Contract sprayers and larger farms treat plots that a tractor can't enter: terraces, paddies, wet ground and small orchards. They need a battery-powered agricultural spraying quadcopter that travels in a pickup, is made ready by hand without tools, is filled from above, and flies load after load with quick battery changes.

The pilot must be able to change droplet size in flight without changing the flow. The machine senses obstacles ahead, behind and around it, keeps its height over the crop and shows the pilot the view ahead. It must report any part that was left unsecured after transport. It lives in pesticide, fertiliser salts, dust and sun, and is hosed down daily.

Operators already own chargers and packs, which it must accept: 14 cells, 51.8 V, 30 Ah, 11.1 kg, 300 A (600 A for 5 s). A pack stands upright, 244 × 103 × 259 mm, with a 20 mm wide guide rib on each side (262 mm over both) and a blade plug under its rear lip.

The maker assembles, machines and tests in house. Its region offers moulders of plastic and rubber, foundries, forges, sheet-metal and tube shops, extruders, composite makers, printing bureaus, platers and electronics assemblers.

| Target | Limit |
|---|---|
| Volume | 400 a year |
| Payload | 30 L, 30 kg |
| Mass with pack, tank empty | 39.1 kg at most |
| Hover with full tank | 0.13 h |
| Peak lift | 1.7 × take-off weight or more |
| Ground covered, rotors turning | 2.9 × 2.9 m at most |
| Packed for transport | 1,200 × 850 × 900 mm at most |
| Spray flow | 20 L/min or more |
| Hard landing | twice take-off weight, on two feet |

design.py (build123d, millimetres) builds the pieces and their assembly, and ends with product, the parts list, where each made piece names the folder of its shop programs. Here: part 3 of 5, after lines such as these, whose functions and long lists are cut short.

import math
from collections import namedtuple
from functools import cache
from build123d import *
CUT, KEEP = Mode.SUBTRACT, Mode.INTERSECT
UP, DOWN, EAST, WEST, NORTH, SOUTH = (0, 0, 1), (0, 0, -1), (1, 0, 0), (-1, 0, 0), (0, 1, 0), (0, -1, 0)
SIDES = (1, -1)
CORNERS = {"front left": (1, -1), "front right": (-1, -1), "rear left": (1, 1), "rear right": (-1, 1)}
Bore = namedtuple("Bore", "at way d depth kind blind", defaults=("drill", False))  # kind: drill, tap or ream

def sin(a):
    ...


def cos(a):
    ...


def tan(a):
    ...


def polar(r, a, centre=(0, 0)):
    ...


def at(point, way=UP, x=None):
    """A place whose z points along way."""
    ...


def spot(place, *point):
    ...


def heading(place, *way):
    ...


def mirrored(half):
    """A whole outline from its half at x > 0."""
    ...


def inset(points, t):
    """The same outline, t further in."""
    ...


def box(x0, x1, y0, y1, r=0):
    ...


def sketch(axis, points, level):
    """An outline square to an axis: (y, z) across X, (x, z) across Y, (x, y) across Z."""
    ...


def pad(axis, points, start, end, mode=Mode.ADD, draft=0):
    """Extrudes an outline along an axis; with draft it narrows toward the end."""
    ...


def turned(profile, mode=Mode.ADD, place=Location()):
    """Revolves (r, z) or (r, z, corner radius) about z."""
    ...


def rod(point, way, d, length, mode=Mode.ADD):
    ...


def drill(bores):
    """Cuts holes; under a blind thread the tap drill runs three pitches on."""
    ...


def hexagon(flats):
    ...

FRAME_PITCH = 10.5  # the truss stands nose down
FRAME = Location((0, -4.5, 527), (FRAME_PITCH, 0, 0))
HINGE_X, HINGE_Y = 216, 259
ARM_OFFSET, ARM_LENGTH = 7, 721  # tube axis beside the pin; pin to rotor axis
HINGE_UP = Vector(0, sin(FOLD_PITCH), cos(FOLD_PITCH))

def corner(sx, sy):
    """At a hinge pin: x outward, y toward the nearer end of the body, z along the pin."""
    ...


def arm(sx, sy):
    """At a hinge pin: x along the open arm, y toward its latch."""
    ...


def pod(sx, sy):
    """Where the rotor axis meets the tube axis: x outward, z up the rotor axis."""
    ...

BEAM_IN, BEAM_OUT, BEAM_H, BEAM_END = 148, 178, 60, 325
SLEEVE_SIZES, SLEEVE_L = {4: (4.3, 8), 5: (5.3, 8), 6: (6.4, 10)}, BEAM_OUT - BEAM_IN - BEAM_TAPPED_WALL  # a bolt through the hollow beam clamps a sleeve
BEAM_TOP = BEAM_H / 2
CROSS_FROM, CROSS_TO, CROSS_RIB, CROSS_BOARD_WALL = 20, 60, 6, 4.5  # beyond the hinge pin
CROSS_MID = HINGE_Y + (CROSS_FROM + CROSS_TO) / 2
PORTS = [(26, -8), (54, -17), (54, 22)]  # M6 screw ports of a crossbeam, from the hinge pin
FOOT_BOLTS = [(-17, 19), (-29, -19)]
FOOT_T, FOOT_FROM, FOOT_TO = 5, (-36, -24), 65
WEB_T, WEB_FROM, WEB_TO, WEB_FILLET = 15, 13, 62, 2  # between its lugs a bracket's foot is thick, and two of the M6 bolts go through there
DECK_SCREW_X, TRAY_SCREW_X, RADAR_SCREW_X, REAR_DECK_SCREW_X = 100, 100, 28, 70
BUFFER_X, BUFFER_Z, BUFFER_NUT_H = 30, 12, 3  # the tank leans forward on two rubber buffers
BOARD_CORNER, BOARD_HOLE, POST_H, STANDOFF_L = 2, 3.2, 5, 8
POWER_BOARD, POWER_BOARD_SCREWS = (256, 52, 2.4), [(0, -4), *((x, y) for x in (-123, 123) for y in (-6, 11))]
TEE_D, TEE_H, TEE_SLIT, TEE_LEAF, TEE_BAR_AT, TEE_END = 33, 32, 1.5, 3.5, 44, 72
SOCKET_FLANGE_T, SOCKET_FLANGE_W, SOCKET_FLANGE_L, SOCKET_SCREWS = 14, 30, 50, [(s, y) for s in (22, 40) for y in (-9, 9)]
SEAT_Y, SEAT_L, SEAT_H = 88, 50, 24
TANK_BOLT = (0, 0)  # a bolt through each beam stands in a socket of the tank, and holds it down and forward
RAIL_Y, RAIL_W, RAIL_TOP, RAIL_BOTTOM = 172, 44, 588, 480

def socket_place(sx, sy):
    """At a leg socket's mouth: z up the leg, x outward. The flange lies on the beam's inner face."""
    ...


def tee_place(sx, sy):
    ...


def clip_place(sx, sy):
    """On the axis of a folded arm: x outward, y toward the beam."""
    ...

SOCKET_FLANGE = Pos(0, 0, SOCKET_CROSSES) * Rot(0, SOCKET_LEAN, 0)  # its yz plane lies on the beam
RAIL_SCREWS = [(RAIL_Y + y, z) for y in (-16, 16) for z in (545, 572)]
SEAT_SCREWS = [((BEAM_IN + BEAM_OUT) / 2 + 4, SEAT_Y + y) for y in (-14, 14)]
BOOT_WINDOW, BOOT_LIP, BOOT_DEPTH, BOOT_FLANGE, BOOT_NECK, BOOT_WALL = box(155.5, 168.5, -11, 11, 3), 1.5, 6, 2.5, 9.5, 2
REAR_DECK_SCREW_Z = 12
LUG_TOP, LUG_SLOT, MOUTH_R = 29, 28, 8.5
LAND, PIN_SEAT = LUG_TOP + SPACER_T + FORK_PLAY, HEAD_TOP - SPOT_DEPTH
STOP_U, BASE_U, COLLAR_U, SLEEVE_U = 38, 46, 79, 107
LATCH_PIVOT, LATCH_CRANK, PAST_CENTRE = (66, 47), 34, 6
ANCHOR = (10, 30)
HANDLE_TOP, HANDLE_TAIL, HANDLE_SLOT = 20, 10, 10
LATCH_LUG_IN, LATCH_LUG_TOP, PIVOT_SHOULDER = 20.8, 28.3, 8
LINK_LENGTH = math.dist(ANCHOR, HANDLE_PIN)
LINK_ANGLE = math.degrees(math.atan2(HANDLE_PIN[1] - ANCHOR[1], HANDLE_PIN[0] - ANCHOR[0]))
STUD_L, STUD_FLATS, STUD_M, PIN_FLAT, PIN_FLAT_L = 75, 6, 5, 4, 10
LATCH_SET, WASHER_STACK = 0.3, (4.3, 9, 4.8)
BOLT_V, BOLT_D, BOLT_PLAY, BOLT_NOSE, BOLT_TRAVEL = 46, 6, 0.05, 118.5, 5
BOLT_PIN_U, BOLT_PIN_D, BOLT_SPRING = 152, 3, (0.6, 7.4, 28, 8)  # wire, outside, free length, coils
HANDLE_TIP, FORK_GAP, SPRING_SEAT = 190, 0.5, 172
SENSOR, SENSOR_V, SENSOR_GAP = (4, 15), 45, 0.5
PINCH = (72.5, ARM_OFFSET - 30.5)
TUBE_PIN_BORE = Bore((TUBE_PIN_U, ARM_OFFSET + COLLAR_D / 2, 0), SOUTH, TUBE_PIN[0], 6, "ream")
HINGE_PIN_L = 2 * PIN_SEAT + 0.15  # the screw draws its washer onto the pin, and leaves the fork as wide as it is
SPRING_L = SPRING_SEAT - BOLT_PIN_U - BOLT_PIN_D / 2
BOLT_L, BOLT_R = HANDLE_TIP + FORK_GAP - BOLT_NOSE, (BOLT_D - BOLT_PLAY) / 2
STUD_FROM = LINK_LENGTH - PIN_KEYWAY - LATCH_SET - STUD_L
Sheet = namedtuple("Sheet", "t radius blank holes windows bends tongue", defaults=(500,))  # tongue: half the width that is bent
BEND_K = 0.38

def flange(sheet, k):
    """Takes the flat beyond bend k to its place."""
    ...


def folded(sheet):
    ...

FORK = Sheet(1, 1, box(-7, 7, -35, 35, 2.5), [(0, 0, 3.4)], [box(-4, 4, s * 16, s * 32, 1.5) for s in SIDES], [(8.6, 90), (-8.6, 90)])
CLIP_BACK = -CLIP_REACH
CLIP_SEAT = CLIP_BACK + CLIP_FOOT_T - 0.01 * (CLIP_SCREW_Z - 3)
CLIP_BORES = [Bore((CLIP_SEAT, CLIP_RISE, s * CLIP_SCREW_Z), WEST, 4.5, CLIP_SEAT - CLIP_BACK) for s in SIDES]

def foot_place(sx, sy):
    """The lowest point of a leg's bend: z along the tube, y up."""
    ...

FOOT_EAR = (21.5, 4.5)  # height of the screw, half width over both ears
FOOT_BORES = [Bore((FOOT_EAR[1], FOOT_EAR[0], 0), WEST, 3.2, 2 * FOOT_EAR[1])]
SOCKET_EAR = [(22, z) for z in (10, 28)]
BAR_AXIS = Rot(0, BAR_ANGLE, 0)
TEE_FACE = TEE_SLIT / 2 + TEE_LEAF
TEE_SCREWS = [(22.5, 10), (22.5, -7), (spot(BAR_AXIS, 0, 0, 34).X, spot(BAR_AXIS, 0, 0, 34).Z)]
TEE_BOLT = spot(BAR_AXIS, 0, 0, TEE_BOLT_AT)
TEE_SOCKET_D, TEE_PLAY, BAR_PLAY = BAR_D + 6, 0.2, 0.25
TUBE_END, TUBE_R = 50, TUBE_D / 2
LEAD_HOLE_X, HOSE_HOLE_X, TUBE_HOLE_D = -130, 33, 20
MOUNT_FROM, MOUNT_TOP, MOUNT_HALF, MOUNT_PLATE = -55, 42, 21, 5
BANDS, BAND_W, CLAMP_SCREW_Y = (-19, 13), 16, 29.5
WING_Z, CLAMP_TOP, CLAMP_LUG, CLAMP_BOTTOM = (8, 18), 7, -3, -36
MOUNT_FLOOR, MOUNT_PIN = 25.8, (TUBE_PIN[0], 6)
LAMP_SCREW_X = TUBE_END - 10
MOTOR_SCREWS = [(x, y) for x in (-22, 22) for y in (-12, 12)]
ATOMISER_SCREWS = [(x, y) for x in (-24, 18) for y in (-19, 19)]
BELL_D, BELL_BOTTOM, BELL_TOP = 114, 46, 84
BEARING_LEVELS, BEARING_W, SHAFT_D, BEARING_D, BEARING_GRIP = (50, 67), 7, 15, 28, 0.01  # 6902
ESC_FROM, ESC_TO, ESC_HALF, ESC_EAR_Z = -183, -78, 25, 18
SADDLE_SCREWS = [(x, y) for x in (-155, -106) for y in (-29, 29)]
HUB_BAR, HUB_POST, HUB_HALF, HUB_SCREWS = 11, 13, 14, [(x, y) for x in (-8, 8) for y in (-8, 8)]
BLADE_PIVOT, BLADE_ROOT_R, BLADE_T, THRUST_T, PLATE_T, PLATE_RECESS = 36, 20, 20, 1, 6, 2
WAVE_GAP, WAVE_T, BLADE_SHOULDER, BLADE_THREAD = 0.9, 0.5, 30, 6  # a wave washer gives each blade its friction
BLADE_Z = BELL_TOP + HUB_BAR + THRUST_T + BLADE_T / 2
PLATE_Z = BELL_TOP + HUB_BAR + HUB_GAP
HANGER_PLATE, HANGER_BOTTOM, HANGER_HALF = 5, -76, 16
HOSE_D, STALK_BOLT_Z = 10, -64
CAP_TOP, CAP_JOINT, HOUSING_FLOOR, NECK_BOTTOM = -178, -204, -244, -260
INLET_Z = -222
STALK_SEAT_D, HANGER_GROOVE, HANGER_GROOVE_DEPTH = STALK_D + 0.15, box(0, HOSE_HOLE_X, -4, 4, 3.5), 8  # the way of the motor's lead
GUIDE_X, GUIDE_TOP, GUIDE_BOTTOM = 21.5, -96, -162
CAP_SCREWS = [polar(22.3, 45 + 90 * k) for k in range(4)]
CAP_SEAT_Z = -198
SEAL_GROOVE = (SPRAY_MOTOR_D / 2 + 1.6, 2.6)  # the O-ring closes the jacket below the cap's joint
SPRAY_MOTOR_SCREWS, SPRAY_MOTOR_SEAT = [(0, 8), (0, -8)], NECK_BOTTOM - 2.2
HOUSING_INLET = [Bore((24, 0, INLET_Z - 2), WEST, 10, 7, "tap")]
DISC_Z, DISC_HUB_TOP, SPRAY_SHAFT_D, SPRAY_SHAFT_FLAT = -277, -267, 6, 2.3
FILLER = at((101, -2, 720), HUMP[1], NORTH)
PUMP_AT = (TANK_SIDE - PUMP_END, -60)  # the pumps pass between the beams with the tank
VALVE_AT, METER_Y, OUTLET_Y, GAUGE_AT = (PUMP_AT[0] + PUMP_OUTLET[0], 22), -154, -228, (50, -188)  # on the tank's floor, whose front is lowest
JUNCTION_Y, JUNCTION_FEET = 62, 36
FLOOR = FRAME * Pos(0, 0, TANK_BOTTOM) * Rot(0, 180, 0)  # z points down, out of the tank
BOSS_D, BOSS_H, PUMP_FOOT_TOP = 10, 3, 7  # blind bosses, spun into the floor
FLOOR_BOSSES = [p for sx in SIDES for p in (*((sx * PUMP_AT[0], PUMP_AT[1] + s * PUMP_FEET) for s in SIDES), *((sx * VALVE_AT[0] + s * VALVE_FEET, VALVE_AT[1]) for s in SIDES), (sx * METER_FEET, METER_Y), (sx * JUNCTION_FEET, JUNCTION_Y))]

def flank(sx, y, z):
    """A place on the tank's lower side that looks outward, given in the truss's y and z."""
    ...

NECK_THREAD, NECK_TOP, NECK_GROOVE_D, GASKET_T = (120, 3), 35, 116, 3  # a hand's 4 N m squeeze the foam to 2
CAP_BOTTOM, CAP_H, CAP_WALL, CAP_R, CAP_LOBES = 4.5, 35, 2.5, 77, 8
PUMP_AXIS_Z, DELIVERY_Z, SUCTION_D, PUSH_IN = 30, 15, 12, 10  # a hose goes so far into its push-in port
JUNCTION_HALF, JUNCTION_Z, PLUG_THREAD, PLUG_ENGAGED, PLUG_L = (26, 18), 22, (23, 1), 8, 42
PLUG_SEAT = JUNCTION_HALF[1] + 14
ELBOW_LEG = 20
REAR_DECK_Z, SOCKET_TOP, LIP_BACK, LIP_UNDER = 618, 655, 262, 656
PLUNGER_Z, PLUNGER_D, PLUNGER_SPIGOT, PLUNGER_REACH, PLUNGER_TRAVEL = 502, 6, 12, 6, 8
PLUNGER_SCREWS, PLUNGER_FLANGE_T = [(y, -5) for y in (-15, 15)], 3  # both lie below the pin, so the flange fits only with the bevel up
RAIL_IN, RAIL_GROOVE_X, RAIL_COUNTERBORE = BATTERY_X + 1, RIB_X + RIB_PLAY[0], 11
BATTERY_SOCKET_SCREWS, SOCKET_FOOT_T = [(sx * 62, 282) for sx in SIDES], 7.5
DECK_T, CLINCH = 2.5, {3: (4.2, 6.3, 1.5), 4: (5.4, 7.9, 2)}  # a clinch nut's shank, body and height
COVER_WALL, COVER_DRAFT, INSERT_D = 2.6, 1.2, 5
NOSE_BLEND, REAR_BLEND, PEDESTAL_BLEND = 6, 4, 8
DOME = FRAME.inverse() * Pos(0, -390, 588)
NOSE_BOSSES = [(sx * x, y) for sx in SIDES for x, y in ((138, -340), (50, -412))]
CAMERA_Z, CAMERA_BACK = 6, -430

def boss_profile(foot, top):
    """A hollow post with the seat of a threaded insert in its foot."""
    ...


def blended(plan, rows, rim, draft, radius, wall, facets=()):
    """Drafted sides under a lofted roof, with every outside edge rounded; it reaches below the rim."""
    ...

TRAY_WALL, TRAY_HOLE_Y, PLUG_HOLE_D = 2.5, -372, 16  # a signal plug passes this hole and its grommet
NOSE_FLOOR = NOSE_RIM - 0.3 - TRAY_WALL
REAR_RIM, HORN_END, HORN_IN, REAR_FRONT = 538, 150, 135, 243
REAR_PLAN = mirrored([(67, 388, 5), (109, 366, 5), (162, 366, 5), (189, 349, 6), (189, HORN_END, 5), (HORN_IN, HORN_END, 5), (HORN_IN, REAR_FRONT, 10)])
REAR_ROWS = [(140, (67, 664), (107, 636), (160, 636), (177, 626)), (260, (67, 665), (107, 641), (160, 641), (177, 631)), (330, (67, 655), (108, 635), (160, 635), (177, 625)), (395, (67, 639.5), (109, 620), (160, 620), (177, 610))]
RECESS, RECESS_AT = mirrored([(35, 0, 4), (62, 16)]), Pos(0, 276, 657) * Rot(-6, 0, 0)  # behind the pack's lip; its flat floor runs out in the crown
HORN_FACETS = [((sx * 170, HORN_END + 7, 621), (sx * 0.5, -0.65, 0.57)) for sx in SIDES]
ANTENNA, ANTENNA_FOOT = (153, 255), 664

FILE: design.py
REAR_BOSSES = [(sx * 120, y) for sx in SIDES for y in (254, 338)]


@cache
def rear_body(wall):
    with BuildPart() as body:
        add(blended(REAR_PLAN, REAR_ROWS, REAR_RIM, COVER_DRAFT * 0.7, REAR_BLEND, wall, HORN_FACETS))
        split(bisect_by=Plane.XY.offset(REAR_RIM - bool(wall)))
        add(RECESS_AT * Solid.extrude(sketch("Y", inset(RECESS, -wall), -50), (0, 170, 0)), mode=CUT)
        for sx in SIDES:
            turned([(0, ANTENNA_FOOT - wall), (24 - wall, ANTENNA_FOOT - wall, 3 - wall), (26 - wall, 630), (27.5 - wall, REAR_RIM - bool(wall)), (0, REAR_RIM - bool(wall))], place=Pos(sx * ANTENNA[0], ANTENNA[1]))
    return body.part


def rear_openings():
    with BuildPart() as cuts:
        pad("X", [(140, 530), (140, 587), (212, 600), (232, 618, 6), (309, 620, 6), (326, 592, 4), (328, 530)], -200, 200)
        pad("Y", box(-HORN_IN + 3, HORN_IN - 3, 530, REAR_DECK_Z + DECK_T + 1), 225, 250)
        pad("Z", box(-79, 79, 220, 276, 5), 600, 680, draft=1)  # for the battery's socket
        pad("Y", mirrored([(48, 530), (46, 555, 3)]), 370, 400)  # for the radar
    return cuts.part


def rear_cover(outside):
    """Hollows a solid, and gives it the cover's openings and bosses."""
    deck = REAR_DECK_Z + DECK_T
    with BuildPart() as cover:
        add(outside)
        add(rear_body(COVER_WALL), mode=CUT)
        add(rear_openings(), mode=CUT)
        for x, y in REAR_BOSSES:
            with BuildPart(mode=Mode.PRIVATE) as boss:
                turned(boss_profile(deck, 670), place=Pos(x, y))
                add(rear_body(COVER_WALL / 2), mode=KEEP)
            add(boss.part)
        for sx in SIDES:
            rod((sx * ANTENNA[0], ANTENNA[1], ANTENNA_FOOT - 5), UP, 10.4, 10, CUT)
    return cover.part


@cache
def make_rear_cover():
    return rear_cover(rear_body(0))


REAR_FLOOR = -92
REAR_TRAY_PLAN = mirrored([(100, 358, 10), (124, 345, 10), (124, 243, 10)])
REAR_TRAY_SCREWS = [(sx * TRAY_SCREW_X, CROSS_MID) for sx in SIDES]
DRAIN_FROM = REAR_TRAY_PLAN[2][1] + 4 + TRAY_WALL + 0.2
DRAINS = [box(x - 7, x + 7, DRAIN_FROM, DRAIN_FROM + 6, 2.9) for x in (-108, -54, 0, 54, 108)]  # at the foot of the front wall, where the floor is lowest


def rear_tray_rim():
    """In the truss's coordinates the rim is level with the rear cover's."""
    return Plane(FRAME.inverse() * Pos(0, 0, REAR_RIM + 2))


def rear_tray_body(wall):
    with BuildPart() as body:
        pad("Z", inset(REAR_TRAY_PLAN, 4 + wall), REAR_FLOOR + wall, wall - 25, draft=-3)
    return body.part


def rear_tray_well(x, y):
    """The way of a screw and its driver."""
    with BuildPart() as well:
        turned([(0, REAR_FLOOR), (8, REAR_FLOOR), (5.1, -BEAM_TOP - 3), (2.25, -BEAM_TOP - 3), (2.25, -BEAM_TOP), (0, -BEAM_TOP)], place=Pos(x, y))
    return well.part


@cache
def make_rear_tray():
    with BuildPart() as tray:
        add(rear_tray_body(0))
        add(rear_tray_body(TRAY_WALL), mode=CUT)
        split(bisect_by=rear_tray_rim(), keep=Keep.BOTTOM)
        for x, y in REAR_TRAY_SCREWS:
            turned([(0, REAR_FLOOR + 1), (10.5, REAR_FLOOR + 1), (7.5, -BEAM_TOP), (0, -BEAM_TOP)], place=Pos(x, y))
            add(rear_tray_well(x, y), mode=CUT)
        for drain in DRAINS:
            pad("Z", drain, REAR_FLOOR, REAR_FLOOR + TRAY_WALL, CUT)
    return tray.part


# ---------------------------------------------------------------- decks, brackets and electronics
FRONT_DECK_AT = FRAME * Pos(0, -CROSS_MID, BEAM_TOP)
SIGNAL_BOARD, SIGNAL_BOARD_Y, DECK_HOLE_Y = (120, 44, 1.6), -62, -106
SIGNAL_BOARD_SCREWS = [(x, y) for x in (-55, 55) for y in (-17, 17)]
CAMERA_BEND = CAMERA_BACK + CROSS_MID + 2 * DECK_T - math.pi / 4 * DECK_T * (1 + BEND_K)
CAMERA_SCREW_Y = CAMERA_BEND - math.pi / 4 * DECK_T * (1 + BEND_K) - (BEAM_TOP - DECK_T - CAMERA_Z)
FRONT_DECK = Sheet(DECK_T, DECK_T, mirrored([(146, 32, 5), (146, -50, 5), (62, -121, 4), (34, -121, 2), (34, CAMERA_SCREW_Y - 9, 4)]),
                   [*((sx * DECK_SCREW_X, 0, 4.5) for sx in SIDES), *((x, y + CROSS_MID, 4.5) for x, y in NOSE_BOSSES), *((sx * 24, CAMERA_SCREW_Y, 3.4) for sx in SIDES), *((x, y + SIGNAL_BOARD_Y, CLINCH[3][0]) for x, y in SIGNAL_BOARD_SCREWS), (0, DECK_HOLE_Y, PLUG_HOLE_D)],
                   [box(sx * 72, sx * 112, -56, -32, 6) for sx in SIDES], [(CAMERA_BEND, -90)])

def rear_deck():
    """It lies level over the rear crossbeam, and a flange goes down that beam's front face."""
    face = spot(FRAME, 0, HINGE_Y + CROSS_FROM, REAR_DECK_SCREW_Z)
    angle, centre_z = 90 + FRAME_PITCH, REAR_DECK_Z - DECK_T
    centre_y = face.Y + (DECK_T - (centre_z - face.Z) * sin(FRAME_PITCH)) / cos(FRAME_PITCH)
    run = math.radians(angle) * DECK_T * (1 + BEND_K)
    screw = -run - (Vector(0, centre_y, centre_z) - face).dot(heading(FRAME, *UP))
    holes = [*((sx * REAR_DECK_SCREW_X, screw, 4.5) for sx in SIDES), *((x, y - centre_y, 4.5) for x, y in REAR_BOSSES), *((x, y - centre_y, CLINCH[4][0]) for x, y in BATTERY_SOCKET_SCREWS)]
    blank = mirrored([(129, 346 - centre_y, 5), (129, 246 - centre_y, 4), (100, 246 - centre_y, 4), (100, 6, 3), (92, 6, 3), (92, screw - 8, 4)])
    return Sheet(DECK_T, DECK_T, blank, holes, [box(-45, 45, 26, 74, 8)], [(-run / 2, -angle)], 96), Pos(0, centre_y, REAR_DECK_Z), screw


REAR_DECK, REAR_DECK_AT, REAR_DECK_SCREW = rear_deck()
RADAR, RADAR_COUNTERBORE, RADAR_SCREWS = (88, 102, 20), 4, [(x, y) for x in (-37, 37) for y in (-43, 43)]


def radar_bracket(reach, angle, drop):
    """Screwed under a crossbeam; reach to the bend, and drop from there to the radar's middle."""
    return Sheet(DECK_T, DECK_T, box(-43, 43, -12, reach + drop + 49, 4), [*((sx * RADAR_SCREW_X, 0, 4.5) for sx in SIDES), *((x, reach + drop + y, CLINCH[3][0]) for x, y in RADAR_SCREWS)], [box(-22, 22, reach + drop - 30, reach + drop + 30, 8), box(-16, 16, 22, reach - 9, 8)], [(reach, angle)])


FRONT_RADAR_DROP, REAR_RADAR_DROP = 56, 62
FRONT_RADAR_BRACKET, REAR_RADAR_BRACKET = radar_bracket(101, 73, FRONT_RADAR_DROP), radar_bracket(65, 85, REAR_RADAR_DROP)
RADAR_BRACKET_AT = {-1: FRAME * at((0, -CROSS_MID, NOSE_FLOOR), DOWN, EAST), 1: FRAME * at((0, CROSS_MID, -BEAM_TOP), DOWN, WEST)}


def radar_place(sy):
    sheet, drop = (FRONT_RADAR_BRACKET, FRONT_RADAR_DROP) if sy < 0 else (REAR_RADAR_BRACKET, REAR_RADAR_DROP)
    return RADAR_BRACKET_AT[sy] * flange(sheet, 0) * at((0, sheet.bends[0][0] + drop, 0), DOWN, EAST)


@cache
def make_front_deck():
    return folded(FRONT_DECK)


@cache
def make_rear_deck():
    return folded(REAR_DECK)


@cache
def make_front_radar_bracket():
    return folded(FRONT_RADAR_BRACKET)


@cache
def make_rear_radar_bracket():
    return folded(REAR_RADAR_BRACKET)


@cache
def make_radar():
    w, h, t = RADAR[0] / 2, RADAR[1] / 2, RADAR[2]
    with BuildPart() as radar:
        pad("Z", mirrored([(w - 4, -h), (w, 4 - h), (w, h - 4), (w - 4, h)]), 0, t)
        chamfer(radar.edges().group_by(Axis.Z)[-1], 1.5)
        pad("Z", box(-9, 9, -h - 6, -h + 1), 3, 15)
        drill(Bore((x, y, t), DOWN, d, depth) for x, y in RADAR_SCREWS for d, depth in ((6.2, RADAR_COUNTERBORE), (3.4, t)))
    return radar.part


CAMERA_BORES = [Bore((sx * 24, 0, 0), UP, 3, 7, "tap") for sx in SIDES]


@cache
def make_camera():
    with BuildPart() as camera:
        pad("Z", box(-52, 52, -19, 19, 17), 0, 20)
        turned([(0, 20), (13, 20), (13, 26), (10, 26), (9, 24), (0, 25)])
        for sx in SIDES:
            turned([(0, 17), (6, 17), (10, 20), (0, 20)], CUT, Pos(sx * 32, 0))
        drill(CAMERA_BORES)
    return camera.part


@cache
def make_radar_dome():
    with BuildPart() as dome:
        turned([(0, -14), (8, -14), (8, 0), (37.5, 0, 1), (37.5, 6, 2), (35.4, 6), (34, 75, 4), (0, 75)])
    return dome.part


@cache
def make_antenna():
    with BuildPart() as antenna:
        turned([(0, -11), (5, -11), (5, 0), (20.5, 0), (18, 45, 3), (0, 45)])
    return antenna.part


@cache
def make_module(w, d, h):
    """A cased electronics unit with a row of sockets at each end."""
    with BuildPart() as unit:
        pad("Z", box(-w / 2, w / 2, -d / 2, d / 2, 3), 0, h)
        chamfer(unit.edges().group_by(Axis.Z)[-1], 1)
        for s in SIDES:
            pad("Y", box(-w / 2 + 6, w / 2 - 6, 4, h - 5), s * (d / 2 - 3), s * d / 2, CUT)
    return unit.part


TERRAIN_RADAR, TERRAIN_RADAR_Y = (60, 44, 16), 284


@cache
def make_terrain_radar():
    """Its wedge foot aims it straight down, through the floor of the rear tray."""
    w, d, h = TERRAIN_RADAR
    with BuildPart() as radar:
        pad("X", [(-d / 2, 0), (d / 2, 0), (d / 2, h, 2), (-d / 2, h + d * tan(FRAME_PITCH), 2)], -w / 2, w / 2)
    return radar.part


def keyed(size):
    """The outline of a socket: round, or oblong with one corner cut."""
    w, d = size[0] / 2, size[1] / 2
    return box(-w, w, -d, d, w) if len(set(size[:2])) == 1 and size != BUS_TERMINAL else [(-w, -d, 1), (w, -d, 1), (w, d - 3, 1), (w - 3, d, 1), (-w, d, 1)]


@cache
def make_plug(*size):
    with BuildPart() as plug:
        pad("Z", keyed(size), 0, size[2])
    return plug.part


# Each voltage has a socket of its own size, and every plug on an arm's leads is 14 thick at most, to pass the holes on its way.
PACK_VOLTS = 51.8
BUS_TERMINAL, MOTOR_SOCKET, POWER_SOCKET, SIGNAL_SOCKET, LINK_SOCKET = (18, 18, 28), (27, 14, 16), (14, 14, 16), (12, 12, 16), (28, 10, 16)
BUS_TERMINALS, BUS_PINS, BUS_HOLE, BUS_ENTRY = [(-16, 3), (16, 3)], [(x, y) for x in (-2, 2, -6, 6) for y in (-2, 2, -6, 6)], 2.2, 20
POWER_PINS, POWER_HOLE = [polar(3.8, -90 * k) for k in range(4)], 2.2
MOTOR_SOCKETS, MOTOR_POLE, MOTOR_HOLE = [(x, -16) for x in (-62, -30, 30, 62)], 6.5, 5
LEFT_RIGHT = {"left": 1, "right": -1}
PACK_OUTLETS = {**{f"{side} {unit}": (-sx * 108, y) for side, sx in LEFT_RIGHT.items() for unit, y in (("atomiser", 16), ("pump", -16))}, "power module": (88, 16)}
REAR_SOCKETS = {**{name: (x, 17) for name, x in (("left switch", -53), ("left controller", -37), ("battery", 37), ("right controller", 53), ("right switch", 69))}, **{name: (x, -17) for name, x in (("flow meter", -88), ("radar", 0), ("terrain radar", 88))}, "battery latch": (-88, 0)}
FRONT_SOCKETS = {**{f"{side} {unit}": (sx * 43, y) for side, sx in LEFT_RIGHT.items() for unit, y in (("controller", 13), ("switch", -13))}, **{name: (x, -13) for name, x in (("power module", -26), ("camera", -9), ("radar", 9), ("dome", 26))}}
REAR_LINK, FRONT_LINKS = (-80, 17), {"link": (16, 14), "flight controller": (-16, 14)}
POWER_PORTS = [(size, p) for size, group in ((BUS_TERMINAL, BUS_TERMINALS), (MOTOR_SOCKET, MOTOR_SOCKETS), (POWER_SOCKET, PACK_OUTLETS.values()), (SIGNAL_SOCKET, REAR_SOCKETS.values()), (LINK_SOCKET, [REAR_LINK])) for p in group]
SIGNAL_PORTS = [(size, p) for size, group in ((SIGNAL_SOCKET, FRONT_SOCKETS.values()), (LINK_SOCKET, FRONT_LINKS.values())) for p in group]
HOOD_WALL, POWER_HOOD_TOP, SIGNAL_HOOD_TOP = 2, 15.5, 10.6  # above the board's underside
HOOD_GAP, HOOD_LEAD_IN = 0.7, 0.8  # round each socket, which may stand 0.6 off its place


def hood_body(size, foot, top, wall=0):
    with BuildPart() as body:
        pad("Z", inset(box(-size[0] / 2, size[0] / 2, -size[1] / 2, size[1] / 2, BOARD_CORNER), wall - HOOD_WALL - 0.7), foot, top - wall, draft=1)
    return body.part


def board_hood(size, screws, ports, foot, top):
    """It shuts a board in against the metal behind it, bedded in silicone at its rim and round each socket."""
    with BuildPart() as hood:
        add(hood_body(size, foot, top))
        add(hood_body(size, foot, top, HOOD_WALL), mode=CUT)
        for p in screws:
            turned([(0, size[2]), (3.2, size[2]), (3.35, top - 1), (0, top - 1)], place=Pos(*p))
            turned([(0, 0), (1.85, 0), (1.7, top), (0, top)], CUT, Pos(*p))
        for socket, (x, y) in ports:
            window = [(x + u, y + v, r) for u, v, r in inset(keyed(socket), -HOOD_GAP)]
            pad("Z", window, top - HOOD_WALL, top, CUT)
            pad("Z", window, top - HOOD_WALL + HOOD_LEAD_IN, top - HOOD_WALL, CUT, draft=-30)
    return hood.part


@cache
def make_power_hood():
    return board_hood(POWER_BOARD, POWER_BOARD_SCREWS, POWER_PORTS, -POST_H, POWER_HOOD_TOP)


@cache
def make_signal_hood():
    return board_hood(SIGNAL_BOARD, SIGNAL_BOARD_SCREWS, SIGNAL_PORTS, DECK_T - STANDOFF_L, SIGNAL_HOOD_TOP)


def board(size, screws, pins=()):
    with BuildPart() as pcb:
        pad("Z", box(-size[0] / 2, size[0] / 2, -size[1] / 2, size[1] / 2, BOARD_CORNER), 0, size[2])
        drill(Bore((x, y, 0), UP, d, size[2]) for x, y, d in [*((*p, BOARD_HOLE) for p in screws), *pins])
    return pcb.part


@cache
def make_power_board():
    pins = [(x + u, y + v, BUS_HOLE) for x, y in BUS_TERMINALS for u, v in BUS_PINS] + [(x + s * MOTOR_POLE, y, MOTOR_HOLE) for x, y in MOTOR_SOCKETS for s in SIDES]
    pins += [(x + u, y + v, POWER_HOLE) for x, y in PACK_OUTLETS.values() for u, v in POWER_PINS]
    return board(POWER_BOARD, POWER_BOARD_SCREWS, pins)


@cache
def make_signal_board():
    return board(SIGNAL_BOARD, SIGNAL_BOARD_SCREWS)


@cache
def make_grommet(hole, through):
    r = hole / 2
    with BuildPart() as grommet:
        turned([(r - 1.5, 1.5), (r + 2, 1.5), (r + 2, 0), (r, 0), (r, -through), (r + 1.5, -through), (r, -through - 2), (r - 1.5, -through - 2)])
    return grommet.part


# ---------------------------------------------------------------- standard parts
HEADS = {"ISO4762": {2.5: (4.5, 2.5), 3: (5.5, 3), 4: (7, 4)}, "ISO7380": {3: (5.7, 1.65), 4: (7.6, 2.2), 5: (9.5, 2.75), 6: (10.5, 3.3)}}


@cache
def make_screw(standard, d, length):
    across, high = HEADS[standard][d]
    crown = [(across / 2, 0.9 * high), (0.45 * across, high)] if standard == "ISO4762" else [(across / 2, 0.15 * high), (0.38 * across, 0.7 * high), (0.22 * across, high)]
    with BuildPart() as screw:
        turned([(0, -length), (0.38 * d, -length), (d / 2, 0.12 * d - length), (d / 2, 0), (across / 2, 0), *crown, (0, high)])
        pad("Z", hexagon(0.75 * d if standard == "ISO4762" else 0.55 * d), 0.45 * high, high, CUT)
    return screw.part


@cache
def make_shoulder_screw(shoulder, threaded):
    with BuildPart() as screw:
        turned([(0, -shoulder - threaded), (2.4, -shoulder - threaded), (3, 0.6 - shoulder - threaded), (3, -shoulder), (3.98, -shoulder), (3.98, 0), (6, 0), (6, 2.6), (5.6, 3), (0, 3)])
        pad("Z", hexagon(4), 0.5, 3, CUT)
    return screw.part


@cache
def make_nut(d, flats, high):
    with BuildPart() as nut:
        pad("Z", hexagon(flats), 0, high)
        rod((0, 0, 0), UP, d, high, CUT)
    return nut.part


@cache
def make_clinch_nut(d):
    shank, body, high = CLINCH[d]
    with BuildPart() as nut:
        turned([(d / 2, -0.9), (shank / 2, -0.9), (shank / 2, 0), (body / 2, 0), (body / 2, high), (d / 2, high)])
    return nut.part


@cache
def make_ring(bore, outside, high, start=0):
    with BuildPart() as ring:
        turned(box(bore / 2, outside / 2, start, start + high))
    return ring.part


@cache
def make_dowel(d, length):
    r = d / 2
    with BuildPart() as dowel:
        turned([(0, 0), (r - 0.4, 0), (r, 0.4), (r, length - 0.4), (r - 0.4, length), (0, length)])
    return dowel.part


@cache
def make_o_ring(bore, cord):
    with BuildPart() as ring:
        Torus((bore + cord) / 2, cord / 2)
    return ring.part


# ---------------------------------------------------------------- where each copy stands
ALL = list(CORNERS.values())
REAR = ALL[2:]
CCW, CW = [c for c in ALL if c[0] * c[1] < 0], [c for c in ALL if c[0] * c[1] > 0]  # diagonal rotors turn the same way
PROPELLER_ANGLES = dict(zip(ALL, (88, 87, 89, 88)))
HOME = [Location()]


def upright(sx, sy):
    return at(corner(sx, sy).position, HINGE_UP, heading(arm(sx, sy), *EAST))


def link(sx, sy):
    """At the anchor pin, x along the stud."""
    return arm(sx, sy) * Pos(*ANCHOR) * Rot(0, 0, LINK_ANGLE)


def hub(sx, sy):
    return pod(sx, sy) * Rot(0, 0, PROPELLER_ANGLES[sx, sy])


def blade_place(c, k):
    return hub(*c) * Rot(0, 0, 180 * k) * Pos(BLADE_PIVOT, 0, BLADE_Z)


def each(place, corners, local):
    return [place(*c) * p for c in corners for p in local]


def beside(sx, sy, x, y, z):
    """A place at a beam's end that looks outward, counted from the hinge pin."""
    return FRAME * at((sx * x, sy * (HINGE_Y + y), sy * z), (sx, 0, 0))


POWER_BOARD_AT = FRAME * at((0, HINGE_Y + CROSS_TO + POST_H, 0), NORTH, WEST)
SIGNAL_BOARD_AT = FRONT_DECK_AT * Pos(0, SIGNAL_BOARD_Y, STANDOFF_L)
CAMERA_AT = FRONT_DECK_AT * flange(FRONT_DECK, 0) * at((0, CAMERA_SCREW_Y, DECK_T), UP, EAST)
MODULES = {"Flight controller": ((72, 46, 18), (0, 2)), "Power module": ((54, 40, 16), (-66, 4)), "Positioning module": ((50, 40, 16), (66, 4)), "Radio receiver": ((44, 32, 14), (92, -76))}
ELBOW_AT, ELBOW_PITCH = (198, 122, 484), 42
FILLER_CAP_AT = FILLER * Pos(0, 0, CAP_BOTTOM)
PUMPS_AT = [FLOOR * Pos(-sx * PUMP_AT[0], PUMP_AT[1]) * Rot(0, 0, 90 + 90 * sx) for sx in SIDES]
PLUNGER_AT = at((BEAM_IN, RAIL_Y, PLUNGER_Z), EAST, UP)
on_boards = lambda rear, front=(): [*(POWER_BOARD_AT * Pos(*p, POWER_BOARD[2]) for p in rear), *(SIGNAL_BOARD_AT * Pos(*p, SIGNAL_BOARD[2]) for p in front)]

places = {
    "Side beam left": [FRAME], "Side beam right": [FRAME],
    "Crossbeam front": [FRAME * Pos(0, -HINGE_Y) * Rot(180, 0, 0)], "Crossbeam rear": [FRAME * Pos(0, HINGE_Y)],
    "Hinge bracket left": [corner(1, sy) for sy in (-1, 1)], "Hinge bracket right": [corner(-1, sy) for sy in (-1, 1)],
    **{name: [beside(*c, BEAM_OUT - SLEEVE_L, *p) for c in ALL for p in bolts] for name, bolts in (("Truss sleeve", PORTS), ("Bracket sleeve", FOOT_BOLTS))},
    "Truss bolt": [beside(*c, BEAM_OUT + FOOT_T, *PORTS[2]) for c in ALL], "Web bolt": [beside(*c, BEAM_OUT + WEB_T, *p) for c in ALL for p in PORTS[:2]],
    **{name: [beside(*c, BEAM_OUT + FOOT_T + lift, *p) for c in ALL for p in FOOT_BOLTS] for name, lift in (("Bracket washer", 0), ("Bracket bolt", 1))},
    "Cable grommet": [beside(*c, BEAM_OUT + FOOT_T, 0, 0) for c in ALL],
    **{name: [FRAME * at((0, sy * BEAM_END, 0), (0, 0, sx * sy), (sx, 0, 0)) for sx, sy in ALL] for name in ("Beam boot", "Cable tie")},
    "Arm sensor": each(arm, ALL, [at((BOLT_NOSE - SENSOR_GAP, SENSOR_V, 0), WEST)]),
    "Stowage clip": [clip_place(*c) for c in ALL], "Clip liner": [clip_place(*c) for c in ALL],
    **{name: each(clip_place, ALL, [at((x, *b.at[1:]), EAST) for b in CLIP_BORES]) for name, x in (("Clip sleeve", CLIP_BACK - SLEEVE_L), ("Clip washer", CLIP_SEAT), ("Clip screw", CLIP_SEAT + 0.8))},
    "Leg left": HOME, "Leg right": HOME,
    "Foot": [foot_place(*c) for c in ALL],
    "Foot screw": each(foot_place, ALL, [at(FOOT_BORES[0].at, EAST)]),
    "Foot nut": each(foot_place, ALL, [at((-FOOT_EAR[1], FOOT_EAR[0], 0), WEST)]),
    "Leg socket": [socket_place(*c) for c in ALL],
    "Socket screw": each(socket_place, ALL, [SOCKET_FLANGE * at((-SOCKET_FLANGE_T, y, s), WEST) for s, y in SOCKET_SCREWS]),
    "Leg clamp screw": each(socket_place, ALL, [at((x, 8, z), NORTH) for x, z in SOCKET_EAR]),
    "Tee": [tee_place(*c) for c in ALL],
    "Tee screw": each(tee_place, ALL, [at((x, TEE_FACE, z), NORTH) for x, z in TEE_SCREWS]),
    "Tee nut": each(tee_place, ALL, [at((x, -TEE_FACE, z), SOUTH) for x, z in TEE_SCREWS]),
    "Crossbar bolt": each(tee_place, ALL, [at(TEE_BOLT + Vector(0, TEE_SOCKET_D / 2, 0), NORTH)]),
    "Crossbar nut": each(tee_place, ALL, [at(TEE_BOLT - Vector(0, TEE_SOCKET_D / 2, 0), SOUTH)]),
    **{name: [at((0, *tuple(spot(tee_place(1, sy) * BAR_AXIS, 0, 0, TEE_BAR_AT))[1:]), heading(tee_place(1, sy) * BAR_AXIS, *WEST), EAST)] for name, sy in (("Crossbar front", -1), ("Crossbar rear", 1))},
    "Arm head": [arm(*c) for c in ALL], **{f"Arm tube {side}": [pod(sx, sy) for sy in (-1, 1)] for side, sx in LEFT_RIGHT.items()},
    "Tube dowel": each(arm, ALL, [at(TUBE_PIN_BORE.at, SOUTH)]), "Mount dowel": each(pod, ALL, [at((0, 0, MOUNT_FLOOR), DOWN)]),
    "Pinch screw": each(arm, ALL, [Pos(*PINCH, 11)]),
    "Edge strip": [*each(pod, ALL, [Pos(LEAD_HOLE_X, 0)]), *each(pod, REAR, [Pos(HOSE_HOLE_X, 0) * Rot(180, 0, 0)])],
    "Hinge pin": each(upright, ALL, [Pos(0, 0, PIN_SEAT)]),
    "Hinge spacer": each(upright, ALL, [at((0, 0, w * LUG_TOP), (0, 0, w)) for w in SIDES]),
    "Hinge washer": each(upright, ALL, [at((0, 0, PIN_SEAT - HINGE_PIN_L), DOWN)]),
    "Hinge screw": each(upright, ALL, [at((0, 0, PIN_SEAT - HINGE_PIN_L - 1.2), DOWN)]),
    "Latch handle": [arm(*c) for c in ALL],
    "Latch pivot": each(arm, ALL, [at((*LATCH_PIVOT, w * (HANDLE_TOP + PIVOT_SHOULDER)), (0, 0, w)) for w in SIDES]),
    **{name: each(arm, ALL, [at((u, BOLT_V, 0), EAST, UP)]) for name, u in (("Latch bolt", BOLT_NOSE), ("Bolt spring", SPRING_SEAT - SPRING_L), ("Latch fork", BOLT_NOSE + BOLT_L), ("Fork screw", BOLT_NOSE + BOLT_L + FORK.t))},
    "Bolt pin": each(arm, ALL, [Pos(BOLT_PIN_U, BOLT_V, -HANDLE_TAIL)]),
    "Anchor pin": [link(*c) for c in ALL], "Handle pin": each(link, ALL, [Pos(LINK_LENGTH, 0)]),
    "Latch stud": each(link, ALL, [at((STUD_FROM, 0, 0), EAST, NORTH)]),
    **{name: each(link, ALL, [at((LINK_LENGTH + PIN_FLAT + lift, 0, 0), EAST)]) for name, lift in (("Latch washers", 0), ("Stud screw", WASHER_STACK[2]))},
    **{name: [pod(*c) for c in ALL] for name in ("Motor mount", "Motor clamp", "Motor stator", "Speed controller", "Controller saddle")},
    "Motor rotor": [hub(*c) for c in ALL],
    **{name: each(pod, ALL, [Pos(0, 0, z) for z in BEARING_LEVELS]) for name in ("Bearing outer ring", "Bearing inner ring")},
    "Bearing spacer": each(pod, ALL, [Pos(0, 0, BEARING_LEVELS[0] + BEARING_W)]),
    "Shaft retainer": each(pod, ALL, [at((0, 0, BEARING_LEVELS[0]), DOWN)]),
    "Retainer screw": each(pod, ALL, [at((0, 0, BEARING_LEVELS[0] - 1.6), DOWN)]),
    "Motor screw": each(pod, ALL, [at((x, y, MOUNT_TOP - MOUNT_PLATE), DOWN) for x, y in MOTOR_SCREWS]),
    "Mount screw": each(pod, ALL, [at((x, s * CLAMP_SCREW_Y, CLAMP_LUG), DOWN) for x in BANDS for s in SIDES]),
    "Saddle screw": each(pod, ALL, [Pos(x, y, ESC_EAR_Z + 5) for x, y in SADDLE_SCREWS]),
    **{name: each(pod, ALL, [Pos(TUBE_END, 0)]) for name in ("Mount cap", "Lamp")}, "Lamp screw": each(pod, ALL, [at((LAMP_SCREW_X, s * TUBE_R, 0), (0, s, 0)) for s in SIDES]),
    "Propeller hub": each(hub, ALL, [Pos(0, 0, BELL_TOP)]), "Propeller plate": each(hub, ALL, [Pos(0, 0, PLATE_Z)]),
    "Hub screw": each(hub, ALL, [Pos(x, y, PLATE_Z + PLATE_T - PLATE_RECESS) for x, y in HUB_SCREWS]),
    "Blade bolt": each(hub, ALL, [Pos(s * BLADE_PIVOT, 0, PLATE_Z + PLATE_T - PLATE_RECESS) for s in SIDES]),
    "Thrust washer": each(hub, ALL, [Pos(s * BLADE_PIVOT, 0, z) for s in SIDES for z in (BELL_TOP + HUB_BAR, BLADE_Z + BLADE_T / 2)]),
    "Wave washer": each(hub, ALL, [Pos(s * BLADE_PIVOT, 0, PLATE_Z - WAVE_GAP) for s in SIDES]),
    "Blade bush": each(hub, ALL, [Pos(s * BLADE_PIVOT, 0, BLADE_Z - BLADE_T / 2) for s in SIDES]),
    "Blade CCW": [blade_place(c, k) for c in CCW for k in (0, 1)], "Blade CW": [blade_place(c, k) for c in CW for k in (0, 1)],
    **{name: [pod(*c) for c in REAR] for name in ("Atomiser hanger", "Atomiser stalk", "Hose guide", "Atomiser cap", "Atomiser housing", "Atomiser hood", "Atomiser disc", "Atomiser motor", "Atomiser rotor")},
    "Hanger screw": each(pod, REAR, [at((x, y, CLAMP_BOTTOM - HANGER_PLATE), DOWN) for x, y in ATOMISER_SCREWS]),
    **{name: each(pod, REAR, [at((x, 0, CLAMP_BOTTOM - HANGER_GROOVE_DEPTH), DOWN)]) for name, x in (("Hose bush", HOSE_HOLE_X), ("Lead bush", 0))},
    "Stalk bolt": each(pod, REAR, [at((0, HANGER_HALF, STALK_BOLT_Z), NORTH)]), "Stalk nut": each(pod, REAR, [at((0, -HANGER_HALF, STALK_BOLT_Z), SOUTH)]),
    "Atomiser cap screw": each(pod, REAR, [Pos(x, y, CAP_SEAT_Z) for x, y in CAP_SCREWS]),
    "Atomiser seal": each(pod, REAR, [Pos(0, 0, CAP_JOINT - SEAL_GROOVE[1] / 2)]),
    "Atomiser motor screw": each(pod, REAR, [at((x, y, SPRAY_MOTOR_SEAT), DOWN) for x, y in SPRAY_MOTOR_SCREWS]),
    "Disc screw": each(pod, REAR, [at((0, 0, DISC_Z), DOWN)]),
    "Inlet elbow": each(pod, REAR, [at(HOUSING_INLET[0].at, EAST, UP)]),
    "Tank": HOME, "Filler neck": [FILLER], "Strainer": [FILLER], "Cap gasket": [FILLER_CAP_AT * Pos(0, 0, CAP_H - CAP_WALL - GASKET_T)],
    "Filler cap": [FILLER_CAP_AT], "Cap tether": [FILLER_CAP_AT * Rot(0, 0, -45)], "Breather": [FILLER_CAP_AT * Pos(0, 0, CAP_H + 7)],
    "Tank seat": [FRAME * Pos(sx * SEAT_SCREWS[0][0], SEAT_Y, BEAM_TOP) for sx in SIDES],
    "Seat screw": [FRAME * Pos(sx * x, y, BEAM_TOP + SEAT_H - 10) for sx in SIDES for x, y in SEAT_SCREWS],
    **{name: [FRAME * at((sx * BUFFER_X, lift - HINGE_Y - CROSS_FROM, -BUFFER_Z), NORTH) for sx in SIDES] for name, lift in (("Buffer nut", 0), ("Tank buffer", BUFFER_NUT_H))},
    "Floor boss": [FLOOR * Pos(x, y) for x, y in FLOOR_BOSSES], "Pump screw": [FLOOR * Pos(x, y, PUMP_FOOT_TOP) for x, y in FLOOR_BOSSES],
    "Pump": PUMPS_AT, "Impeller": [p * at((0, 0, PUMP_AXIS_Z), EAST) for p in PUMPS_AT],
    "Spray valve": [FLOOR * Pos(-sx * VALVE_AT[0], VALVE_AT[1]) for sx in SIDES],
    "Flow meter": [FLOOR * Pos(0, METER_Y)], "Outlet filter": [FLOOR * Pos(0, OUTLET_Y)], "Level gauge": [FLOOR * Pos(*GAUGE_AT)],
    "Junction box": [FLOOR * Pos(0, JUNCTION_Y)], "Tank plug": [FLOOR * at((0, JUNCTION_Y + PLUG_SEAT, JUNCTION_Z), NORTH)],
    "Tank socket": [flank(sx, *TANK_BOLT) for sx in SIDES],
    **{name: [FRAME * at((sx * x, *TANK_BOLT), (sx, 0, 0)) for sx in SIDES] for name, x in (("Tank sleeve", BEAM_OUT - SLEEVE_L), ("Tank bolt", BEAM_OUT))},
    "Hose elbow": [at((sx * (ELBOW_AT[0] - inward), *ELBOW_AT[1:]), way, (turn * sx, 0, 0)) for inward, way, turn in ((0, (0, sin(30), cos(30)), -1), (ELBOW_PITCH, DOWN, 1)) for sx in SIDES],
    "Battery": HOME, "Battery socket": HOME, "Plunger body": [PLUNGER_AT], "Plunger pin": [PLUNGER_AT],
    "Plunger screw": [PLUNGER_AT * Pos(z, y, PLUNGER_FLANGE_T) for y, z in PLUNGER_SCREWS],
    "Battery rail": [Pos(0, RAIL_Y, RAIL_BOTTOM) * Rot(0, 0, a) for a in (0, 180)],
    "Rail screw": [at((sx * (RAIL_IN + RAIL_COUNTERBORE), y, z), (-sx, 0, 0)) for sx in SIDES for y, z in RAIL_SCREWS],
    "Battery socket screw": [Pos(x, y, REAR_DECK_Z + DECK_T + SOCKET_FOOT_T) for x, y in BATTERY_SOCKET_SCREWS],
    "Battery socket nut": [at((x, y, REAR_DECK_Z), DOWN) for x, y in BATTERY_SOCKET_SCREWS],
    "Deck grommet": [FRONT_DECK_AT * Pos(0, DECK_HOLE_Y, DECK_T), FRAME * at((0, TRAY_HOLE_Y, NOSE_FLOOR), DOWN)], "Front deck": [FRONT_DECK_AT], "Rear deck": [REAR_DECK_AT],
    "Deck screw": [*(FRONT_DECK_AT * Pos(sx * DECK_SCREW_X, 0, DECK_T) for sx in SIDES), *(REAR_DECK_AT * flange(REAR_DECK, 0) * Pos(sx * REAR_DECK_SCREW_X, REAR_DECK_SCREW, DECK_T) for sx in SIDES), *(RADAR_BRACKET_AT[1] * Pos(sx * RADAR_SCREW_X, 0, DECK_T) for sx in SIDES)],
    "Nose cover": [FRAME], "Nose tray": [FRAME], "Rear cover": HOME, "Rear tray": [FRAME],

    "Cover insert": [*(FRAME * at((x, y, BEAM_TOP + DECK_T), DOWN) for x, y in NOSE_BOSSES), *(at((x, y, REAR_DECK_Z + DECK_T), DOWN) for x, y in REAR_BOSSES)],
    "Cover screw": [*(FRAME * at((x, y, BEAM_TOP), DOWN) for x, y in NOSE_BOSSES), *(at((x, y, REAR_DECK_Z), DOWN) for x, y in REAR_BOSSES)],
    "Nose tray screw": [FRAME * at((sx * TRAY_SCREW_X, -CROSS_MID, NOSE_FLOOR), DOWN) for sx in SIDES],
    "Radar bracket screw": [RADAR_BRACKET_AT[-1] * Pos(sx * RADAR_SCREW_X, 0, DECK_T) for sx in SIDES],
    "Rear tray screw": [FRAME * at((x, y, -BEAM_TOP - 3), DOWN) for x, y in REAR_TRAY_SCREWS],
    "Radar dome": [FRAME * DOME], "Dome nut": [FRAME * DOME * at((0, 0, -COVER_WALL), DOWN)],
    "Antenna": [Pos(sx * ANTENNA[0], ANTENNA[1], ANTENNA_FOOT) for sx in SIDES],
    "Antenna nut": [at((sx * ANTENNA[0], ANTENNA[1], ANTENNA_FOOT - COVER_WALL), DOWN) for sx in SIDES],
    "Front radar bracket": [RADAR_BRACKET_AT[-1]], "Rear radar bracket": [RADAR_BRACKET_AT[1]],
    "Radar": [radar_place(sy) for sy in (-1, 1)], "Terrain radar": [FRAME * Pos(0, TERRAIN_RADAR_Y, REAR_FLOOR + TRAY_WALL)],
    "Radar screw": [radar_place(sy) * Pos(x, y, RADAR[2] - RADAR_COUNTERBORE) for sy in (-1, 1) for x, y in RADAR_SCREWS],
    "Radar nut": [radar_place(sy) * at((x, y, -DECK_T), DOWN) for sy in (-1, 1) for x, y in RADAR_SCREWS],
    "Camera": [CAMERA_AT], "Camera screw": [CAMERA_AT * at((sx * 24, 0, -DECK_T), DOWN) for sx in SIDES],
    **{name: [FRONT_DECK_AT * Pos(x, y, DECK_T)] for name, (size, (x, y)) in MODULES.items()},
    "Power board": [POWER_BOARD_AT], "Power hood": [POWER_BOARD_AT], "Signal board": [SIGNAL_BOARD_AT], "Signal hood": [SIGNAL_BOARD_AT],
    **{name: [POWER_BOARD_AT * Pos(x, y, z) for x, y in POWER_BOARD_SCREWS] for name, z in (("Board post", -POST_H), ("Power board screw", POWER_HOOD_TOP))},
    **{name: [SIGNAL_BOARD_AT * Pos(x, y, z) for x, y in SIGNAL_BOARD_SCREWS] for name, z in (("Standoff", -STANDOFF_L), ("Signal board screw", SIGNAL_HOOD_TOP))},
    "Bus terminal": on_boards(BUS_TERMINALS), "Motor socket": on_boards(MOTOR_SOCKETS), "Power socket": on_boards(PACK_OUTLETS.values()),
    "Signal socket": on_boards(REAR_SOCKETS.values(), FRONT_SOCKETS.values()), "Link socket": on_boards([REAR_LINK], FRONT_LINKS.values()),
}

# ---------------------------------------------------------------- harness and hoses
# Rails: the pack gives 51.8 V through its own switch and protection: 185 A in hover, 300 A for as long as it lasts, and 600 A for 5 s, which covers
#   all drives at their peak (4 x 140 + 26 A). Its socket, the two 35 mm2 leads, the terminals and the board's planes bear the same. A data lead reports
#   its cells, temperature and current to the flight controller. The radio disarms the motors; there is no stop button.
#   A fused lead feeds the power module, which gives 12 V 5 A to the nose. One converter on the power board gives 12 V 0.5 A to the tail. Another
#   gives 12 V 1 A through the link to the flight controller's second input, which takes 0.7 A with positioning module and radio.
#   Every other 12 V outlet has a resetting fuse of its own.
# Rotor motors: each has its speed controller, fed by two 10 mm2 leads from a motor socket (46 A in hover, 140 A peak), with three phase leads to
#   the stator and a 12 V outlet for the lamp. Each throttle has its own pulse line from the flight controller. They have no brake and no encoder.
# Atomisers and pumps have their drivers inside: one lead each (51.8 V, 10 A and 3 A, and a pulse line) from a fused outlet of the power board.
#   The leads of the pumps and the flow meter part at the tank's plug.
# Arm switches go to the nearer board, the battery latch's to the power board; radars, camera and flow meter to the boards' CAN sockets; the camera's video to the radio link;
#   the level probe to the flow meter; antennas to the positioning module.
# Liquid: tank, outlet filter, flow meter, pump, valve, two elbows, hinge, tube, check valve, atomiser jacket, disc. A pump's driver opens its valve as it
#   starts: the full tank's 30 mbar then drive the air out through the check valve, and flood the pump. Shut, the valve stops the siphon; and as the
#   check valve lets no air in below, the hose stays full and doesn't drip. The two elbows hang in their hoses, which pull out to free the tank.
CABLE_BEND = 3.3  # radius, in diameters
MOTOR_LANE = BOOT_WINDOW[0][0] + 3.1  # in a side beam
BLACK, RED, HOSE = "black rubber", "red rubber", "white plastic"


def cable(d, finish, *points):
    """Points are (body, place, x, y, z): the two ends, and the corners between them, which are rounded. Over a joint it hangs free."""
    spots = [spot(place, *p) for body, place, *p in points]
    legs = [b - a for a, b in zip(spots, spots[1:])]
    runs = [0, *(d * max(CABLE_BEND * tan(a.get_angle(b) / 2), 1) for a, b in zip(legs, legs[1:])), 0]
    room = [min(1, leg.length / (a + b + 1e-6)) for leg, a, b in zip(legs, runs, runs[1:])]
    runs = [0, *(run * min(a, b) for run, a, b in zip(runs[1:], room, room[1:])), 0]
    through = []
    for k, leg in enumerate(legs):
        way = leg.normalized()
        if points[k][0] != points[k + 1][0]:
            continue
        if k and points[k - 1][0] == points[k][0] and (turn := legs[k - 1].get_angle(leg)) > 45:
            before = legs[k - 1].normalized()
            through.append((points[k][0], spots[k] + (way - before).normalized() * runs[k] * tan(turn / 4), (way + before).normalized()))
        ends = [(points[k][0], spots[k] + way * runs[k], way), (points[k + 1][0], spots[k + 1] - way * runs[k + 1], way)]
        through += ends if (ends[1][1] - ends[0][1]).length > 2 else ends[:1]
    return {"d": d, "finish": finish, "through": [[body, [round(v, 2) for v in p], [round(v, 3) for v in way]] for body, p, way in through]}


def on(body, place, *points):
    return [(body, place, *p) for p in points]


def truss(sx, *points):
    return on("frame", FRAME, *((sx * x, y, z) for x, y, z in points))


def deck(*points):
    return on("frame", FRONT_DECK_AT, *points)


def floor(sx, *points):
    return on("frame", FLOOR, *((-sx * x, y, z) for x, y, z in points))


def plugged(place, p, d):
    """Out of a socket, and far enough to turn."""
    top = (POWER_BOARD if place is POWER_BOARD_AT else SIGNAL_BOARD)[2] + SIGNAL_SOCKET[2]
    return on("frame", place, (*p, top), (*p, top + CABLE_BEND * d))


def to_tank_plug(sx, x, z):
    """Down beside the battery, across under it, and forward into the plug."""
    end = JUNCTION_Y + PLUG_SEAT + PLUG_L
    return floor(sx, (126 + z, end + 26, JUNCTION_Z + 8 + z), (x, end + 26, JUNCTION_Z + z), (x, end, JUNCTION_Z + z))


def by_boot(sx, x, y, z):
    """Turns into a side beam at y, and runs straight through the boot."""
    return truss(sx, (x, y, z), (x, math.copysign(BEAM_END - 12, y), z))


def into_arm(name, x, y, z, lane, w):
    """From the side beam out through the cable entry, and round the hinge pin above or below the hose."""
    sx, sy = c = CORNERS[name]
    return [*truss(sx, (x, sy * (HINGE_Y + y), z), (BEAM_OUT + 6, sy * (HINGE_Y + y), z), (BEAM_OUT + 17, sy * (HINGE_Y + y - 6), z)), *on(f"{name} arm", arm(*c), (-3, -18 - lane, sx * sy * w))]


def along_arm(name, lane, w):
    sx, sy = c = CORNERS[name]
    return on(f"{name} arm", arm(*c), *((u, ARM_OFFSET - 2 - lane, sx * sy * w) for u in (BASE_U + 6, ARM_LENGTH - 250)))


def arm_leads(k, name):
    sx, sy = c = CORNERS[name]
    body, hand, socket, out = f"{name} arm", name.split()[1], MOTOR_SOCKETS[(1, 2, 0, 3)[k]], []
    in_pod = lambda *p: on(body, pod(*c), *p)
    rise = lambda x, y: in_pod((LEAD_HOLE_X + x, y, -2), (LEAD_HOLE_X + x, y, TUBE_R))
    for s, colour in ((1, RED), (-1, BLACK)):
        x, z = MOTOR_LANE + 3.1 + 3.1 * s, 3.4 + 3.1 * s
        beam = truss(sx, (MOTOR_LANE, 362.5, z)) if sy > 0 else truss(sx, (x, 362.5, -6), (x, 309, -6), (x, 293, -17.5), (x, 268, -17.5), (x, 243, -11), (x, 200, -11), (x, 110, -18), (x, -110, -18), (MOTOR_LANE, -215, z))
        out.append(cable(6, colour, *plugged(POWER_BOARD_AT, (socket[0] + MOTOR_POLE * s, socket[1]), 6), *beam, *into_arm(name, MOTOR_LANE, -1.5, z, 0, 9 * s), *along_arm(name, 0, 9 * s), *rise(-2, 3.2 * s)))
    if sy < 0:
        signal = [*plugged(SIGNAL_BOARD_AT, FRONT_SOCKETS[f"{hand} controller"], 3.5), *truss(sx, (88, -347, 67), (88, -347, 0), (164, -347, 0))]
        sensor = [*plugged(SIGNAL_BOARD_AT, FRONT_SOCKETS[f"{hand} switch"], 2.5), *truss(sx, (94, -350, 64), (94, -350, -5), (166.5, -350, -4))]
    else:
        signal = [*plugged(POWER_BOARD_AT, REAR_SOCKETS[f"{hand} controller"], 3.5), *truss(sx, (163.4, 354, 3.2))]
        sensor = [*plugged(POWER_BOARD_AT, REAR_SOCKETS[f"{hand} switch"], 2.5), *by_boot(sx, 167, 351, 1.2), *truss(sx, (167, 280, -1))]
    out.append(cable(3.5, BLACK, *signal, *into_arm(name, 164, 5, 2 * sy, 5, 9), *along_arm(name, 5, 9), *rise(5, 0)))
    to_hook = on(body, arm(*c), *((u, v, sx * sy * w) for u, v, w in ((22, 14, 12), (34, 36.5, 7.6), (82, 36.5, 7.6), (94, SENSOR_V, 0), (BOLT_NOSE - SENSOR_GAP - SENSOR[1], SENSOR_V, 0))))
    out.append(cable(2.5, BLACK, *sensor, *into_arm(name, 167, -1, -6, -3, 12.5), *to_hook))
    out += [cable(4.5, BLACK, *in_pod((-59, y, 28.3), (-36, y, 28.3), (-36, y, MOUNT_TOP))) for y in (-5.5, 0, 5.5)]
    out.append(cable(2.5, BLACK, *in_pod((LEAD_HOLE_X + 5, 3.5, TUBE_R), (LEAD_HOLE_X + 5, 3.5, 14), (TUBE_END - 5, 0, 15))))
    if sy > 0:
        lead = [*plugged(POWER_BOARD_AT, PACK_OUTLETS[f"{hand} atomiser"], 4), *by_boot(sx, 163.8, 356, -0.8), *truss(sx, (163.5, 283, 0))]
        groove = CLAMP_BOTTOM - HANGER_GROOVE_DEPTH + 2.2
        out.append(cable(4, BLACK, *lead, *into_arm(name, 163, 4, -3, 5, -9), *along_arm(name, 5, -9), *in_pod((-40, 0, -9), (26.8, 0, -9), (26.8, 0, groove), (-4.5, 0, groove), (-4.5, 0, -197))))
        at_hinge = [*on("frame", places["Hose elbow"][sx < 0], (0, 0, ELBOW_LEG - PUSH_IN), (0, 0, 60)), *on("frame", corner(*c), (-27.5, -80, -sx * 8), (-27, -40, 0)), *on(body, arm(*c), (4, -20, 0), (28, 12, 0), (80, ARM_OFFSET + 12, 0), (ARM_LENGTH - 110, ARM_OFFSET + 12, 0))]
        stalk = in_pod((-50, 0, 7), (HOSE_HOLE_X + 2, 0, 7), (HOSE_HOLE_X + 2, 0, -65), (GUIDE_X, 0, GUIDE_TOP + 9), (GUIDE_X, 0, GUIDE_BOTTOM - 9), (33, 0, INLET_Z + 31), (33, 0, INLET_Z + 5))
        out.append(cable(HOSE_D, HOSE, *at_hinge, *stalk))
    return out
